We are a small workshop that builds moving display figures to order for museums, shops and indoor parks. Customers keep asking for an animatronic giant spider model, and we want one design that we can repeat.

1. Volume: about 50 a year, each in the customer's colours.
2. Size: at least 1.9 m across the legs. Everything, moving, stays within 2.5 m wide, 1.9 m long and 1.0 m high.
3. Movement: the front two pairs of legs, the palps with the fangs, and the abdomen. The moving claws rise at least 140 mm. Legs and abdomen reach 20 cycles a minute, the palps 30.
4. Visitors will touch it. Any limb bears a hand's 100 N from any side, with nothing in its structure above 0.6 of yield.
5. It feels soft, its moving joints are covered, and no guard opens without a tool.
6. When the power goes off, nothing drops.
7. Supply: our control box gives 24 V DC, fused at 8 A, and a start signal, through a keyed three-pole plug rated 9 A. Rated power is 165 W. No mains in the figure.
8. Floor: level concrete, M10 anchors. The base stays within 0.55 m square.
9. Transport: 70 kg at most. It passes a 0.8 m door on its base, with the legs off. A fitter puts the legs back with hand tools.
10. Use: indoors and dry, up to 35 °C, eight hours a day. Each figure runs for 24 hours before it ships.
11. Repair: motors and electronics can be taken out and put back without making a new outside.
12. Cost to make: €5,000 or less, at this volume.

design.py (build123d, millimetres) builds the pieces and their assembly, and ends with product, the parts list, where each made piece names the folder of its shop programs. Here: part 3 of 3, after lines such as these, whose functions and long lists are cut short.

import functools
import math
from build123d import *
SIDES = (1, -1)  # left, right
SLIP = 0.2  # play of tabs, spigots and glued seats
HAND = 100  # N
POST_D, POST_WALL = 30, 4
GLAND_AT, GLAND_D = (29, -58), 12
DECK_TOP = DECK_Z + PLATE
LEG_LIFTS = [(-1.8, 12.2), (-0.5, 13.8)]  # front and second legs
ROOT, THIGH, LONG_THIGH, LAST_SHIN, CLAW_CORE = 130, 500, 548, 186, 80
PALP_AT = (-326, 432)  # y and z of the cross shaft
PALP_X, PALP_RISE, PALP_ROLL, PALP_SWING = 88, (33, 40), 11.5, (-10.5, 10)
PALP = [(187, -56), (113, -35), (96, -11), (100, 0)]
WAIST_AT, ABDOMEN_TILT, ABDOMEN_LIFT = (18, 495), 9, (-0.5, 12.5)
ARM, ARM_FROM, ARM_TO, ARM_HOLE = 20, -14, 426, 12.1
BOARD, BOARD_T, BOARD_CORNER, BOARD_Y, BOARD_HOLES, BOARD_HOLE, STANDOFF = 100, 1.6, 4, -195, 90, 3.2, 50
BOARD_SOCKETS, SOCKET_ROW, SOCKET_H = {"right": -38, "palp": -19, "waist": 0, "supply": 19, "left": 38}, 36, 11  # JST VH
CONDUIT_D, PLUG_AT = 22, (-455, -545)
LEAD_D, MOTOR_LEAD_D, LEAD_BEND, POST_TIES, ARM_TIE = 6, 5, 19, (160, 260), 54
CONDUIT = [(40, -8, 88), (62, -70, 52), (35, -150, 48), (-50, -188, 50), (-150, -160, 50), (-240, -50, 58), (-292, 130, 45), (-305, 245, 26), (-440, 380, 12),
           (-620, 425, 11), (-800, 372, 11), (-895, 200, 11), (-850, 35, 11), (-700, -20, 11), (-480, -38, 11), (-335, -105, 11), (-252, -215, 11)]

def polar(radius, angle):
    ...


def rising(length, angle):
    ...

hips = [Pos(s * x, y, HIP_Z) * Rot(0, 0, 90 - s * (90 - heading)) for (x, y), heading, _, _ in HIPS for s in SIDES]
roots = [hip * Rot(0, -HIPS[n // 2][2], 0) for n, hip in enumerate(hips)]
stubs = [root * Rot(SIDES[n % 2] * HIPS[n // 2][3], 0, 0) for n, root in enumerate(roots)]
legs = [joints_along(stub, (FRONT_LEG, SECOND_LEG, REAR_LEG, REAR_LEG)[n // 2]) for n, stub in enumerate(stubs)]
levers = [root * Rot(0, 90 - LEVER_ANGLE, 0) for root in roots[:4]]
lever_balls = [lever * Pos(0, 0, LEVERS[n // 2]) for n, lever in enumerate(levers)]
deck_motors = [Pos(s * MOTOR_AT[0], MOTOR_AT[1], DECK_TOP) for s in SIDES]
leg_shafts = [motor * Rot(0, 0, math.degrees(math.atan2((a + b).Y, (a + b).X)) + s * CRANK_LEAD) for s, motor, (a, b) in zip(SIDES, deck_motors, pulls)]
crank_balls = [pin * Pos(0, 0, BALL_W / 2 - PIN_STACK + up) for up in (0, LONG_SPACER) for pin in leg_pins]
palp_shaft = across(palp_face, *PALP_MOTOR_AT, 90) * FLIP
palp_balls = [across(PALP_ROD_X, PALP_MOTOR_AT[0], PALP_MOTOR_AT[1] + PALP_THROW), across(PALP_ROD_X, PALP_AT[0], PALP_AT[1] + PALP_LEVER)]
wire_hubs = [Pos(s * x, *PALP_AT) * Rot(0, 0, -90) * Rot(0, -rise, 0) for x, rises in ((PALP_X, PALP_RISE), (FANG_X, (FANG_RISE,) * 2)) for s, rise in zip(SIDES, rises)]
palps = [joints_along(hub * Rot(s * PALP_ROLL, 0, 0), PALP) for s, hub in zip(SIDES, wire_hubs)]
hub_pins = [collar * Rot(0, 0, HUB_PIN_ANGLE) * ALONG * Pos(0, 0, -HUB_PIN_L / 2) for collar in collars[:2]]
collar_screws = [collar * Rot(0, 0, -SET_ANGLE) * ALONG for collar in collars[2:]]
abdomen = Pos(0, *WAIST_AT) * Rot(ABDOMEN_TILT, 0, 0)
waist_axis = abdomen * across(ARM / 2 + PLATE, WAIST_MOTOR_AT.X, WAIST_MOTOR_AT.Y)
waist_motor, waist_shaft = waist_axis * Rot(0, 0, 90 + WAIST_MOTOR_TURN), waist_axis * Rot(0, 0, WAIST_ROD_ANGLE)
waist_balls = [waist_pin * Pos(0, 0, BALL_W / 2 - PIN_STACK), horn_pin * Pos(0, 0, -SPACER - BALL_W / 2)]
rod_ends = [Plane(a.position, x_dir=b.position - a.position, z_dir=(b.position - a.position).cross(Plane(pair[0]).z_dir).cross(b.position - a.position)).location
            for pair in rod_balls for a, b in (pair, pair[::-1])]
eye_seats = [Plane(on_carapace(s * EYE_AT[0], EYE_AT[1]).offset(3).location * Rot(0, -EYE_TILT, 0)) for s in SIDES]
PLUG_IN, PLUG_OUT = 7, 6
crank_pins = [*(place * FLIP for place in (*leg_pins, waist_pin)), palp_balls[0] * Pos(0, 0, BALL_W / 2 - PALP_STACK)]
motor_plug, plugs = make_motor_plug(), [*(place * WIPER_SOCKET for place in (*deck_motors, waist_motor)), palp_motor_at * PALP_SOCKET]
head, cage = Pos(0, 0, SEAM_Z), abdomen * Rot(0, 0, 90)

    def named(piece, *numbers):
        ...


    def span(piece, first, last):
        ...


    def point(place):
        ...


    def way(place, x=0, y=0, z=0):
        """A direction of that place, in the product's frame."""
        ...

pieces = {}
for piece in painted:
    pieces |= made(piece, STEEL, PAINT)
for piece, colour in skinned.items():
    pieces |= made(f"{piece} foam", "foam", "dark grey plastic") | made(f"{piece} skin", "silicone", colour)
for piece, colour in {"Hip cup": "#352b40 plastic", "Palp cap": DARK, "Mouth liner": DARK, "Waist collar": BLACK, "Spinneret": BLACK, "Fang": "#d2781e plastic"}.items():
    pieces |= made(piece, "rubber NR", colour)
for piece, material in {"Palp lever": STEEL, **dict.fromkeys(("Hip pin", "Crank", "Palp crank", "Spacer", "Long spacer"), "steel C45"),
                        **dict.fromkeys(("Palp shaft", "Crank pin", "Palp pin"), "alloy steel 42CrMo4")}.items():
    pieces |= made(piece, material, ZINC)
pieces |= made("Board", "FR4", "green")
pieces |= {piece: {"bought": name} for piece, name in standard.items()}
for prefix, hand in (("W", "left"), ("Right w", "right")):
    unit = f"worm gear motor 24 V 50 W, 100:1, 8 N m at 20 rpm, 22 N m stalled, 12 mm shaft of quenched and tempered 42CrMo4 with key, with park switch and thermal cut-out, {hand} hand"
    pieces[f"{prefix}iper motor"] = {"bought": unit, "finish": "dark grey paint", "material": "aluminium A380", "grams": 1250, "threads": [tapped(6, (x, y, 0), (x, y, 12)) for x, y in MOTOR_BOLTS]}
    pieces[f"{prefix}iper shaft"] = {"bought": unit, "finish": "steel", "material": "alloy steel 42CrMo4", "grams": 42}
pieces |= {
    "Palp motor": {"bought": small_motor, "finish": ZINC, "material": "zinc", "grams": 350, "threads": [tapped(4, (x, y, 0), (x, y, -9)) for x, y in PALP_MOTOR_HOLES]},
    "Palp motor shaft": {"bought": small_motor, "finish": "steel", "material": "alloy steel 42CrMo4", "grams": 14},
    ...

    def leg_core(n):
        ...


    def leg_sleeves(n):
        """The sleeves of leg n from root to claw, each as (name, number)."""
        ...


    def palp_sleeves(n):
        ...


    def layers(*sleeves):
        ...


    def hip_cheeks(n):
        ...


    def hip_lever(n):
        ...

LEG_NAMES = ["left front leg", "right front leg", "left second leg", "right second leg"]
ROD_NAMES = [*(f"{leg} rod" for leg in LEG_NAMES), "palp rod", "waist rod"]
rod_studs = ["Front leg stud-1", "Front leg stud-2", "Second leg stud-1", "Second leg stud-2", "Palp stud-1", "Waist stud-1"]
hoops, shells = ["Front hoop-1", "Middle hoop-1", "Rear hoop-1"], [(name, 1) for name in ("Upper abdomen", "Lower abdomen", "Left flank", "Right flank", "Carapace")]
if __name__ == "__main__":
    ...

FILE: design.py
    bodies = {
        "frame": ["Hip plate-1"],
        **{name: [f"Hip hub-{n}", hip_lever(n), f"Leg stub-{n}", f"Rod screw-{n}", f"Rod ball-{2 * n}", leg_core(n), *layers(*leg_sleeves(n)),
                  *named("Hip bush", 2 * n - 1, 2 * n), *named("Leg screw", 2 * n - 1, 2 * n)] for n, name in enumerate(LEG_NAMES, 1)},
        **{f"{side} crank": [shaft, f"Crank-{n}", f"Crank set screw-{n}", f"Crank pin-{n}", f"Pin washer-{n}", f"Pin nut-{n}", *named("Rod ball", 2 * n - 1, 2 * n + 3)]
           for n, side, shaft in ((1, "left", "Wiper shaft-1"), (2, "right", "Right wiper shaft-1"))},
        "palp crank": ["Palp motor shaft-1", "Palp crank-1", "Crank set screw-4", "Palp pin-1", "Rod ball-9", "Pin nut-4"],
        "palps": ["Palp shaft-1", "Palp lever-1", "Cross pin-1", "Rod ball-10", "Rod screw-5", *span("Wire hub", 1, 2), *span("Set screw", 1, 2),
                  *[f"{piece}-{n}" for piece in ("Palp hub", "Hub pin", "Palp core", "Palp cap", "Fang core", "Fang") for n in (1, 2)], *layers(*palp_sleeves(1), *palp_sleeves(2))],
        "abdomen": ["Waist arm-1", "Waist shaft-1", "Waist motor plate-1", "Wiper motor-2", "Motor plug-3", *span("Motor screw", 7, 9), *span("Waist bearing ring", 1, 2), *span("Ring set screw", 1, 2), *span("Stringer", 1, 4),
                    *span("Spoke", 1, 2), *hoops, *layers(*shells[:2]), *span("Spinneret", 1, 2), *span("Catch plate", 1, 4), *span("Cover strip", 1, 2), *span("Cover screw", 1, 4), "Arm tie-1"],
        "waist crank": ["Wiper shaft-2", "Crank-3", "Crank set screw-3", "Crank pin-3", "Long spacer-1", "Rod ball-11", "Pin nut-3"],
        **{name: [rod_studs[n - 1], *named("Rod end", 2 * n - 1, 2 * n), *named("Lock nut", 2 * n - 1, 2 * n)] for n, name in enumerate(ROD_NAMES, 1)},
    }

    # MIG fillets throughout; the cages are tacked where their rods cross, and each hoop across its own ends. Each weldment is reamed, tapped and painted before anything is fitted to it.
    welds = [*[(f"Frame side-{n}", f"Frame side-{n % 4 + 1}") for n in range(1, 5)], ("Cross tube-1", "Frame side-2"), ("Cross tube-1", "Frame side-4"), ("Post-1", "Cross tube-1"),
             *zip(span("Anchor sleeve", 1, 4), span("Frame side", 1, 4)), *zip(span("Catch plate", 1, 4), named("Stringer", 2, 2, 4, 4)), *zip(span("Rib", 1, 4), span("Rib foot", 1, 4)),
             ("Post plate-1", "Post-1"), ("Keel-1", "Hip plate-1"), *[(p, "Keel-1") for p in span("Waist cheek", 1, 2) + span("Palp bracket", 1, 2)],
             *[(p, "Hip plate-1") for p in span("Pillar", 1, 4)], *[(p, f"Hip flange-{n}") for n in range(1, 9) for p in hip_cheeks(n)],
             *[(p, f"Hip hub-{n}") for n in range(1, 5) for p in (f"Leg stub-{n}", hip_lever(n))],
             *[(p, f"Hip boss-{n - 4}") for n in range(5, 9) for p in (f"Leg stub-{n}", *hip_cheeks(n))],
             ("Palp motor plate-1", "Deck-1"), *zip(span("Palp core", 1, 2) + span("Fang core", 1, 2), span("Palp hub", 1, 2) + span("Wire hub", 1, 2)),
             *[(p, "Waist arm-1") for p in ("Waist shaft-1", "Waist motor plate-1", *span("Stringer", 1, 4), *span("Spoke", 1, 2))], ("Spoke-1", "Stringer-2"), ("Spoke-2", "Stringer-4"),
             *[(hoop, p) for hoop in hoops for p in span("Stringer", 1, 4)], *[(hoop, p) for hoop in ("Belt hoop-1", "Crown ring-1") for p in span("Rib", 1, 4)]]
    limbs = [*[(leg_core(n), leg_sleeves(n)) for n in range(1, 9)], *[(f"Palp core-{n}", palp_sleeves(n)) for n in (1, 2)]]
    # Sleeves and fangs are bedded in polyurethane adhesive that stays slippery for half an hour; the shells and the other rubber pieces take contact adhesive.
    # Each half of the collar is glued to its flank alone, and folds back from the bearing's screws.
    glued = [*[(f"{name} foam-{n}", core) for core, sleeves in limbs for name, n in sleeves],
             *[pair for n in (1, 2) for pair in ((f"Fang-{n}", f"Fang core-{n}"), (f"Palp cap-{n}", f"Palp hub-{n}"), (f"Eye-{n}", "Carapace foam-1"),
                                                 (f"Spinneret-{n}", "Upper abdomen foam-1"), (f"Cover strip-{n}", "Upper abdomen foam-1"))],
             *[("Lower abdomen foam-1", hoop) for hoop in hoops], ("Carapace foam-1", "Belt hoop-1"), ("Left flank foam-1", "Right flank foam-1"),
             *[(f"{side} flank foam-1", p) for n, side in ((1, "Left"), (2, "Right")) for p in ("Hip plate-1", f"Waist collar-{n}", "Mouth liner-1")]]
    # Silicone adhesive closes each seam between two skins.
    sealed = [*[(f"{a} skin-{m}", f"{b} skin-{n}") for _, sleeves in limbs for (a, m), (b, n) in zip(sleeves, sleeves[1:])],
              *[(f"{a} skin-1", f"{b} skin-1") for a, b in (("Left flank", "Right flank"), ("Carapace", "Left flank"), ("Carapace", "Right flank"), ("Upper abdomen", "Lower abdomen"))]]
    bound = [*zip(span("Cup tie", 1, 8), span("Hip cup", 1, 8)), ("Post tie-1", "Post-1"), ("Post tie-2", "Post-1"), ("Arm tie-1", "Waist arm-1")]
    clamped = [*zip(span("Hip cup", 1, 8), span("Hip flange", 1, 8))]  # the cups are drawn tight by their ties
    pressed = [*zip(span("Crank pin", 1, 3), span("Crank", 1, 3)), ("Palp pin-1", "Palp crank-1"), ("Spacer-1", "Waist cheek-2"),
               ("Cross pin-1", "Palp lever-1"), ("Cross pin-1", "Palp shaft-1"), *zip(span("Boss dowel", 1, 4), span("Hip boss", 1, 4)),
               *[(f"Hub pin-{n}", p) for n in (1, 2) for p in (f"Palp hub-{n}", "Palp shaft-1")]]
    joins = [*[[a, b, how] for how, pairs in (("weld", welds), ("glue", glued + sealed), ("tie", bound), ("clamp", clamped), ("press", pressed)) for a, b in pairs],
             *[[*layers(sleeve)[::-1], "overmould"] for sleeve in (*(s for _, sleeves in limbs for s in sleeves), *shells)],
             *[[f"Hip bush-{n}", f"Hip hub-{(n + 1) // 2}", "press"] for n in range(1, 9)], *[[f"Palp bush-{n}", f"Palp bracket-{n}", "press"] for n in (1, 2)],
             *[[f"Motor plug-{n}", motor, "snap"] for n, motor in enumerate(("Wiper motor-1", "Right wiper motor-1", "Wiper motor-2", "Palp motor-1"), 1)]]

    X, UP, DOWN, FRONT = [1, 0, 0], [0, 0, 1], [0, 0, -1], [0, -1, 0]
    OUT = {1: [1, 0, 0], 2: [-1, 0, 0]}
    joints = [
        *[{"name": f"{side} crank", "type": "hinge", "on": "frame", "moves": f"{side} crank", "at": point(motor), "axis": [0, 0, s]} for side, s, motor in zip(("left", "right"), SIDES, deck_motors)],
        {"name": "palp crank", "type": "hinge", "on": "frame", "moves": "palp crank", "at": point(palp_shaft), "axis": X},
        *[{"name": name, "type": "hinge", "on": "frame", "moves": name, "at": point(hip), "axis": way(hip, y=-1), "range": list(LEG_LIFTS[n // 2])} for n, (name, hip) in enumerate(zip(LEG_NAMES, hips))],
        {"name": "palps", "type": "hinge", "on": "frame", "moves": "palps", "at": [0, *PALP_AT], "axis": [-1, 0, 0], "range": list(PALP_SWING)},
        {"name": "abdomen", "type": "hinge", "on": "frame", "moves": "abdomen", "at": [0, *WAIST_AT], "axis": X, "range": list(ABDOMEN_LIFT)},
        {"name": "waist crank", "type": "hinge", "on": "abdomen", "moves": "waist crank", "at": point(waist_axis), "axis": X},
        # A rod end's ball could tilt some 12 degrees; listed is what the leg rods need at their cranks, with room to spare
        *[{"name": ROD_NAMES[n], "type": "ball", "on": ("left crank", "right crank")[n % 2], "moves": ROD_NAMES[n], "at": point(crank_balls[n]), "axis": UP, "range": {"tilt": [-6, 6], "lean": [-6, 6]}} for n in range(4)],
        {"name": "palp rod", "type": "hinge", "on": "palp crank", "moves": "palp rod", "at": point(palp_balls[0]), "axis": X},
        {"name": "waist rod", "type": "hinge", "on": "waist crank", "moves": "waist rod", "at": point(waist_balls[0]), "axis": X},
    ]
    loops = [*[{"between": [ROD_NAMES[n], LEG_NAMES[n]], "type": "ball", "at": point(lever_balls[n]), "axis": way(lever_balls[n], z=1)} for n in range(4)],
             {"between": ["palp rod", "palps"], "at": point(palp_balls[1]), "axis": X}, {"between": ["waist rod", "frame"], "at": point(waist_balls[1]), "axis": X}]
    # The peaks are what the drivers' current limits let the motors give.
    drives = [{"joint": joint, "by": by, "rated": rated, "peak": peak, "speed": speed} for joint, by, rated, peak, speed in (
        ("left crank", ["Wiper motor-1", "Wiper shaft-1"], 8, 9, 120), ("right crank", ["Right wiper motor-1", "Right wiper shaft-1"], 8, 9, 120),
        ("waist crank", ["Wiper motor-2", "Wiper shaft-2"], 8, 9, 120), ("palp crank", ["Palp motor-1", "Palp motor shaft-1"], 2, 2.7, 180))]

    def cable(d, finish, points, last_body="frame", on_last=0):
        """A cable through these points; the last on_last of them move with last_body."""
        points = [Vector(p) for p in points]
        ways = [((points[min(k + 1, len(points) - 1)] - p).normalized() if k + 1 < len(points) else Vector()) + ((p - points[k - 1]).normalized() if k else Vector()) for k, p in enumerate(points)]
        return {"d": d, "finish": finish, "through": [[last_body if k >= len(points) - on_last else "frame", point(p), point(w.normalized())] for k, (p, w) in enumerate(zip(points, ways))]}

    def board_socket(name):
        return Vector(BOARD_SOCKETS[name], BOARD_Y + SOCKET_ROW, DECK_TOP + STANDOFF + BOARD_T + SOCKET_H)

    def rearward(name):
        """A lead's quarter turn, up from its socket on the board and toward the tail."""
        return [board_socket(name) + Vector(0, LEAD_BEND) + rising(LEAD_BEND, 180 - angle).rotate(Axis.Z, 90) for angle in (0, 30, 60, 90)]

    def arch(name, plug):
        """A motor's lead, in a bow from its socket on the board to its plug on the motor."""
        start, end = board_socket(name), (plug * Pos(0, 0, PLUG_OUT)).position
        crest = Vector((start.X + end.X) / 2, (start.Y + end.Y) / 2, start.Z + LEAD_BEND)
        return {"d": MOTOR_LEAD_D, "finish": "black rubber", "through": [["frame", point(start), UP], ["frame", point(crest), point(Vector(end.X - start.X, end.Y - start.Y).normalized())], ["frame", point(end), DOWN]]}

    on_post, on_arm = (POST_D + LEAD_D) / 2 + SLIP, (ARM + MOTOR_LEAD_D) / 2 + SLIP
    riser = [CONDUIT[0], (25, -2, 114), *[(on_post, 0, z + up) for z in POST_TIES for up in (-8, 0, 8)], (20, -5, 286), (25, -28, 315),
             *[(*GLAND_AT, z) for z in (350, 366, 400, 470, 494)], (27, -74, 526), (22, -112, 545), *rearward("supply")[::-1]]
    waist_lead = [*rearward("waist"), (0, -118, 543), (0, -90, 526), (0, -50, 504), (0, -20, 510), (0, WAIST_AT[0], WAIST_AT[1] + 20),
                  *[(abdomen * Pos(p)).position for p in ((0, ARM_TIE - 12, on_arm), (0, ARM_TIE, on_arm), (3, ARM_TIE + 16, on_arm + 1), (36, 102, 17), (78, 130, 24))],
                  *[(plugs[2] * Pos(0, 0, PLUG_OUT)).position + Vector(0, -LEAD_BEND) + polar(LEAD_BEND, angle) for angle in (0, 30, 60, 90)]]
    # Rails: 24 V, fused at 8 A, from the control box, which stands apart and holds the mains fuse, RCD and earth, the power unit, the infrared sensor
    #        and the latching stop button that cuts this rail; no mains reaches the figure. 5 V 20 mA from the board's regulator, for the ATtiny84.
    # Supply lead, 3 x 1 mm2: +24 V, 0 V and the sensor's trigger, from the plug through the conduit, up the post under two ties and through the gland to J1.
    #        The trigger reaches the chip through 10 k with a clamp and a filter, so the 0.5 V that the return core drops does no harm.
    # Left, right and waist motor (2.1 A rated, limited to 2.4 A) and palp motor (0.6 A, limited to 0.8 A): each has its own fuse and current-regulating DRV8871
    #        on the board, and a lead of 4 x 0.5 mm2 from J2, J3, J4 or J5. All four, starting or jammed, draw 7.9 A at most: within the 9 A plug and J1's 10 A.
    #        A jammed winding takes 23 W (palps 8 W), no more than its loss at rated load. The second pair takes a wiper motor's park switch to an input,
    #        and a crank that isn't home within 8 s ends the show until the supply is switched off and on; the palp motor has no switch, and stops where it is.
    #        The worms hold the pose: no brakes, no encoders, no fan.
    cables = [cable(CONDUIT_D, "black rubber", CONDUIT),
              cable(LEAD_D, "red rubber", [CONDUIT[-1], (-270, -255, 5), (-347, -356, 3), (-425, -446, 3), (PLUG_AT[0], PLUG_AT[1] + 12, 4)]),
              cable(LEAD_D, "red rubber", riser), cable(MOTOR_LEAD_D, "black rubber", waist_lead, "abdomen", 9),
              arch("left", plugs[0]), arch("right", plugs[1]), arch("palp", plugs[3])]

    def put(copies, direction=None, travel=40):
        step = {"put": [copies] if isinstance(copies, str) else copies}
        return step | {"from": direction, "travel": travel} if direction else step

    def group(name, *steps):
        return {"group": name, "steps": list(steps)}

    def tied(*copies):
        return {"put": list(copies), "in_place": "tied"}

    def skinned_group(name, n, *more):
        return group(f"{name} {n}", put(f"{name} foam-{n}"), {"put": [f"{name} skin-{n}"], "in_place": "poured"}, *more)

    def threaded(core, sleeves):
        """The soft sleeves slide on in wet glue and give at the core's gentle bends; each is clocked by the mitred end or the oval socket of the one before."""
        return [step for name, n in sleeves for step in (skinned_group(name, n), {"put": [f"@{name} {n}"], "along": core})]

    def rod_group(n):
        a, b = rod_ends[2 * n - 2], rod_ends[2 * n - 1]
        return group(ROD_NAMES[n - 1], put(rod_studs[n - 1]), put(f"Lock nut-{2 * n - 1}", way(a, x=-1), 25), put(f"Lock nut-{2 * n}", way(b, x=-1), 25),
                     put([f"Rod end-{2 * n - 1}", f"Rod ball-{2 * n - 1}"], way(a, x=-1), 25), put([f"Rod end-{2 * n}", f"Rod ball-{2 * n}"], way(b, x=-1), 25))

    def hip_steps(n):
        hip, root, cheeks = hips[n - 1], roots[n - 1], hip_cheeks(n)
        if n > 4:
            unit = [group(f"boss {n}", put(f"Hip boss-{n - 4}"), put(f"Leg stub-{n}", way(root, x=1), 20), put(f"Boss dowel-{n - 4}", way(hip, y=-1 if n < 7 else 1), 15)), put(f"@boss {n}"),
                    put(cheeks[0], way(hip, y=-1), 20), put(cheeks[1], way(hip, y=1), 20), put(f"Hip flange-{n}", UP, 20)]
        else:
            unit = [group(f"fork {n}", put(f"Hip flange-{n}"), put(cheeks, DOWN, 20)), put(f"@fork {n}"),
                    group(f"hub {n}", put(f"Hip hub-{n}"), put(f"Leg stub-{n}", way(root, x=1), 20), put(hip_lever(n), way(levers[n - 1], z=1), 20),
                          put(f"Hip bush-{2 * n - 1}", way(hip, y=-1), 20), put(f"Hip bush-{2 * n}", way(hip, y=1), 20)),
                    put(f"@hub {n}", way(levers[n - 1], z=-1), 130), put(f"Hip pin-{n}", way(hip, y=1), 60), put(f"Hip clip-{n}", DOWN, 25)]
        return [group(f"hip {n}", *unit), put(f"@hip {n}", DOWN if n > 4 else way(levers[n - 1], z=-1), 60), put(span("Hip screw", 4 * n - 3, 4 * n), UP, 20)]

    def leg_steps(n):
        root, thigh, *shins = leg_sleeves(n)  # thigh and root go on from the hip's end, the others from the claw's: none passes the knee
        return [{"put": [f"Hip cup-{n}"], "along": f"Hip flange-{n}"},  # pulled over stub and fork like a sock
                group(f"leg {n}", put(leg_core(n)), *threaded(leg_core(n), (thigh, root, *shins))), put(f"@leg {n}", way(stubs[n - 1], x=1), 100),
                put(named("Leg screw", 2 * n - 1, 2 * n), way(stubs[n - 1], z=-1), 50)]

    def fang_steps(n):
        """A hub with its core, on to the cross shaft from that side."""
        return [group(f"fang {n}", put(f"Wire hub-{n}"), put(f"Fang core-{n}", way(wire_hubs[n + 1], x=1), 15)),
                put(f"@fang {n}", OUT[n], 90), put(f"Set screw-{n}", way(collar_screws[n - 1], z=1), 15)]

    def palp_steps(n):
        return [group(f"palp {n}", put(f"Palp hub-{n}"), put(f"Palp core-{n}", way(wire_hubs[n - 1], x=1), 15), *threaded(f"Palp core-{n}", palp_sleeves(n))),
                put(f"@palp {n}", OUT[n], 90), put(f"Hub pin-{n}", way(hub_pins[n - 1], z=-1), 35), put(f"Palp cap-{n}", OUT[n], 70)]

    def crank_steps(n, disc, pin, shaft):
        """Crank n gets its pin under the press, and goes on its motor's shaft."""
        out = way(crank_pins[n - 1], z=1)
        return [group(f"crank {n}", put(disc), put(pin, out, 15)), put(f"@crank {n}", out, 20), put(f"Crank set screw-{n}", way(shaft, y=1), 15)]

    def leg_drive_steps(n):
        """With the deck on its back on the bench, the two rods of a side and the washer between them drop over the crank's pin."""
        return [*crank_steps(n, f"Crank-{n}", f"Crank pin-{n}", leg_shafts[n - 1]), rod_group(n + 2), put(f"@{ROD_NAMES[n + 1]}", DOWN), put(f"Pin washer-{n}", DOWN),
                rod_group(n), put(f"@{ROD_NAMES[n - 1]}", DOWN), put(f"Pin nut-{n}", DOWN, 15)]

    order = [
        put("Frame side-1"), put("Frame side-2", UP), put("Frame side-4", UP), put("Frame side-3", UP), put(span("Anchor sleeve", 1, 4), UP),
        put("Cross tube-1", UP), put("Post-1", UP), put("Post plate-1", UP),
        group("chassis", put("Hip plate-1"), put("Keel-1", UP), *[put(f"{piece}-{n}", OUT[n], 20) for piece in ("Waist cheek", "Palp bracket") for n in (1, 2)],
              put(span("Pillar", 1, 4), UP), *[put(f"Palp bush-{n}", OUT[n], 15) for n in (1, 2)], put("Spacer-1", OUT[2], 15), put("Gland-1", DOWN, 15)),
        put("@chassis", UP), put(span("Post screw", 1, 6), DOWN, 20),
        *[step for n in range(1, 9) for step in hip_steps(n)],
        put("Palp lever-1", UP), put("Palp shaft-1", X, 200), put("Cross pin-1", FRONT, 30), *fang_steps(1), *fang_steps(2),
        group("deck", put("Deck-1"), put("Palp motor plate-1", UP),
              put(["Palp motor-1", "Palp motor shaft-1"], OUT[2], 30), put(span("Palp motor screw", 1, 4), X, 15), *crank_steps(4, "Palp crank-1", "Palp pin-1", palp_shaft),
              rod_group(5), put("@palp rod", X, 30), put("Pin nut-4", X, 15),
              put(["Wiper motor-1", "Wiper shaft-1"], UP), put(["Right wiper motor-1", "Right wiper shaft-1"], UP), put(span("Motor screw", 1, 6), DOWN, 20),
              *leg_drive_steps(1), *leg_drive_steps(2)),
        put("@deck", UP, 80), put(span("Deck screw", 1, 4), UP, 20), *[put(f"Rod screw-{n}", way(place, z=1), 30) for n, place in enumerate(levers, 1)], put("Rod screw-5", X, 30),
        put(span("Standoff", 1, 4), UP, 15), put("Board-1", UP, 20), put(span("Board screw", 1, 4), UP, 15), put(named("Motor plug", 1, 2, 4), UP, 15),
        group("abdomen frame", put("Waist arm-1"), put("Waist shaft-1", X, 60), put("Waist motor plate-1", X, 20), *[put(f"Spoke-{n}", OUT[n], 20) for n in (1, 2)],
              *[put(f"Stringer-{n + 1}", way(cage * Rot(90 * n, 0, 0), z=1), 30) for n in range(4)],
              put("Front hoop-1", way(cage, x=-1), 120), put("Middle hoop-1", way(cage, x=1), 160), put("Rear hoop-1", way(cage, x=1), 90), put(span("Catch plate", 1, 4), way(abdomen, z=-1), 20),
              {"put": ["Wiper motor-2", "Wiper shaft-2"], "path": [[32, 0, 0], way(abdomen, 32, -30), way(abdomen, 160, -30, 130)]},
              put(span("Motor screw", 7, 9), OUT[2], 20), *crank_steps(3, "Crank-3", "Crank pin-3", waist_shaft)),
        {"put": ["@abdomen frame"], "path": [[0, 0, 21], [0, 160, 0]]},
        *[step for n in (1, 2) for step in (put([f"Waist bearing-{n}", f"Waist bearing ring-{n}"], OUT[n], 25), put(named("Bearing screw", 2 * n - 1, 2 * n), OUT[n], 20))], put(span("Ring set screw", 1, 2), UP, 15),
        put("Long spacer-1", OUT[2]), rod_group(6), put("@waist rod", OUT[2], 25), put("Pin nut-3", OUT[2], 15), put("Waist rod screw-1", OUT[2]),
        *[{"put": [copy], "path": [[13, 0, 0], [0, 30, -20]]} for copy in ("Pin washer-3", "Horn nut-1")],
        put("Motor plug-3", X, 15), tied("Arm tie-1", "Post tie-1", "Post tie-2"),
        *[put(f"Waist collar-{n}", OUT[n], 70) for n in (1, 2)], put("Mouth liner-1", FRONT, 70), skinned_group("Left flank", 1), skinned_group("Right flank", 1),
        skinned_group("Upper abdomen", 1, put(span("Cover strip", 1, 2), way(abdomen, z=-1), 10)), skinned_group("Lower abdomen", 1),
        put("@Lower abdomen 1", way(abdomen, z=-1), 150), put("@Upper abdomen 1", way(abdomen, z=1), 160), put(span("Cover screw", 1, 4), way(abdomen, z=-1), 120),
        put(span("Spinneret", 1, 2), way(abdomen, y=1), 60), put("@Left flank 1", OUT[1], 180), put("@Right flank 1", OUT[2], 180),
        group("head cage", put("Belt hoop-1"), put(span("Rib", 1, 4), DOWN, 120), put("Crown ring-1", UP, 20), put(span("Rib foot", 1, 4), DOWN, 15),
              skinned_group("Carapace", 1), put("@Carapace 1", UP, 80)),
        put("@head cage", UP, 160), put(span("Rib nut", 1, 4), DOWN, 15),
        *[put(f"Eye-{n}", point(seat.z_dir), 15) for n, seat in enumerate(eye_seats, 1)], put(span("Fang", 1, 2), FRONT, 60), *palp_steps(1), *palp_steps(2),
        *[step for n in range(1, 9) for step in leg_steps(n)], tied(*span("Cup tie", 1, 8)),
        put("Belly hatch-1", DOWN, 15), put(span("Hatch screw", 1, 4), DOWN, 15), put("Supply plug-1", UP, 20),
    ]

    # A hand on the end of a limb's core
    touches = [("Palp core-2", palps[1][-1], PALP[-1][0], DOWN), ("Front leg core-2", legs[1][-1], CLAW_CORE, DOWN),
               ("Front leg core-1", legs[0][-1], CLAW_CORE, X), ("Second leg core-1", legs[2][-1], CLAW_CORE, DOWN), ("Second leg core-2", legs[3][-1], CLAW_CORE, FRONT),
               ("Rear leg core-1", legs[4][-1], CLAW_CORE, DOWN), ("Palp core-1", palps[0][-1], PALP[-1][0], X), ("Waist arm-1", cage, ARM_TO, DOWN)]
    loads = [{"on": copy, "newtons": HAND, "way": direction, "at": point(place * Pos(end, 0, 0))} for copy, place, end, direction in touches]

    product = {
        "name": "Animatronic giant spider",
        "yearly": 50,
        "pieces": pieces, "bodies": bodies, "joins": joins, "joints": joints, "loops": loops, "drives": drives, "cables": cables, "order": order,
        "show": [{"move": {"left crank": 120, "palp crank": 270, "waist crank": 90}, "seconds": 1.5, "steady": True},
                 {"move": {"left crank": 240, "right crank": 120, "palp crank": 540, "waist crank": 180}, "seconds": 1.5, "steady": True},
                 {"move": {"left crank": 360, "right crank": 240, "palp crank": 810, "waist crank": 270}, "seconds": 1.5, "steady": True},
                 {"move": {"right crank": 360, "palp crank": 1080, "waist crank": 360}, "seconds": 1.5, "steady": True}],
        "spec": {"grams": 55000, "volts": 24, "watts": 165, "loads": loads},
    }
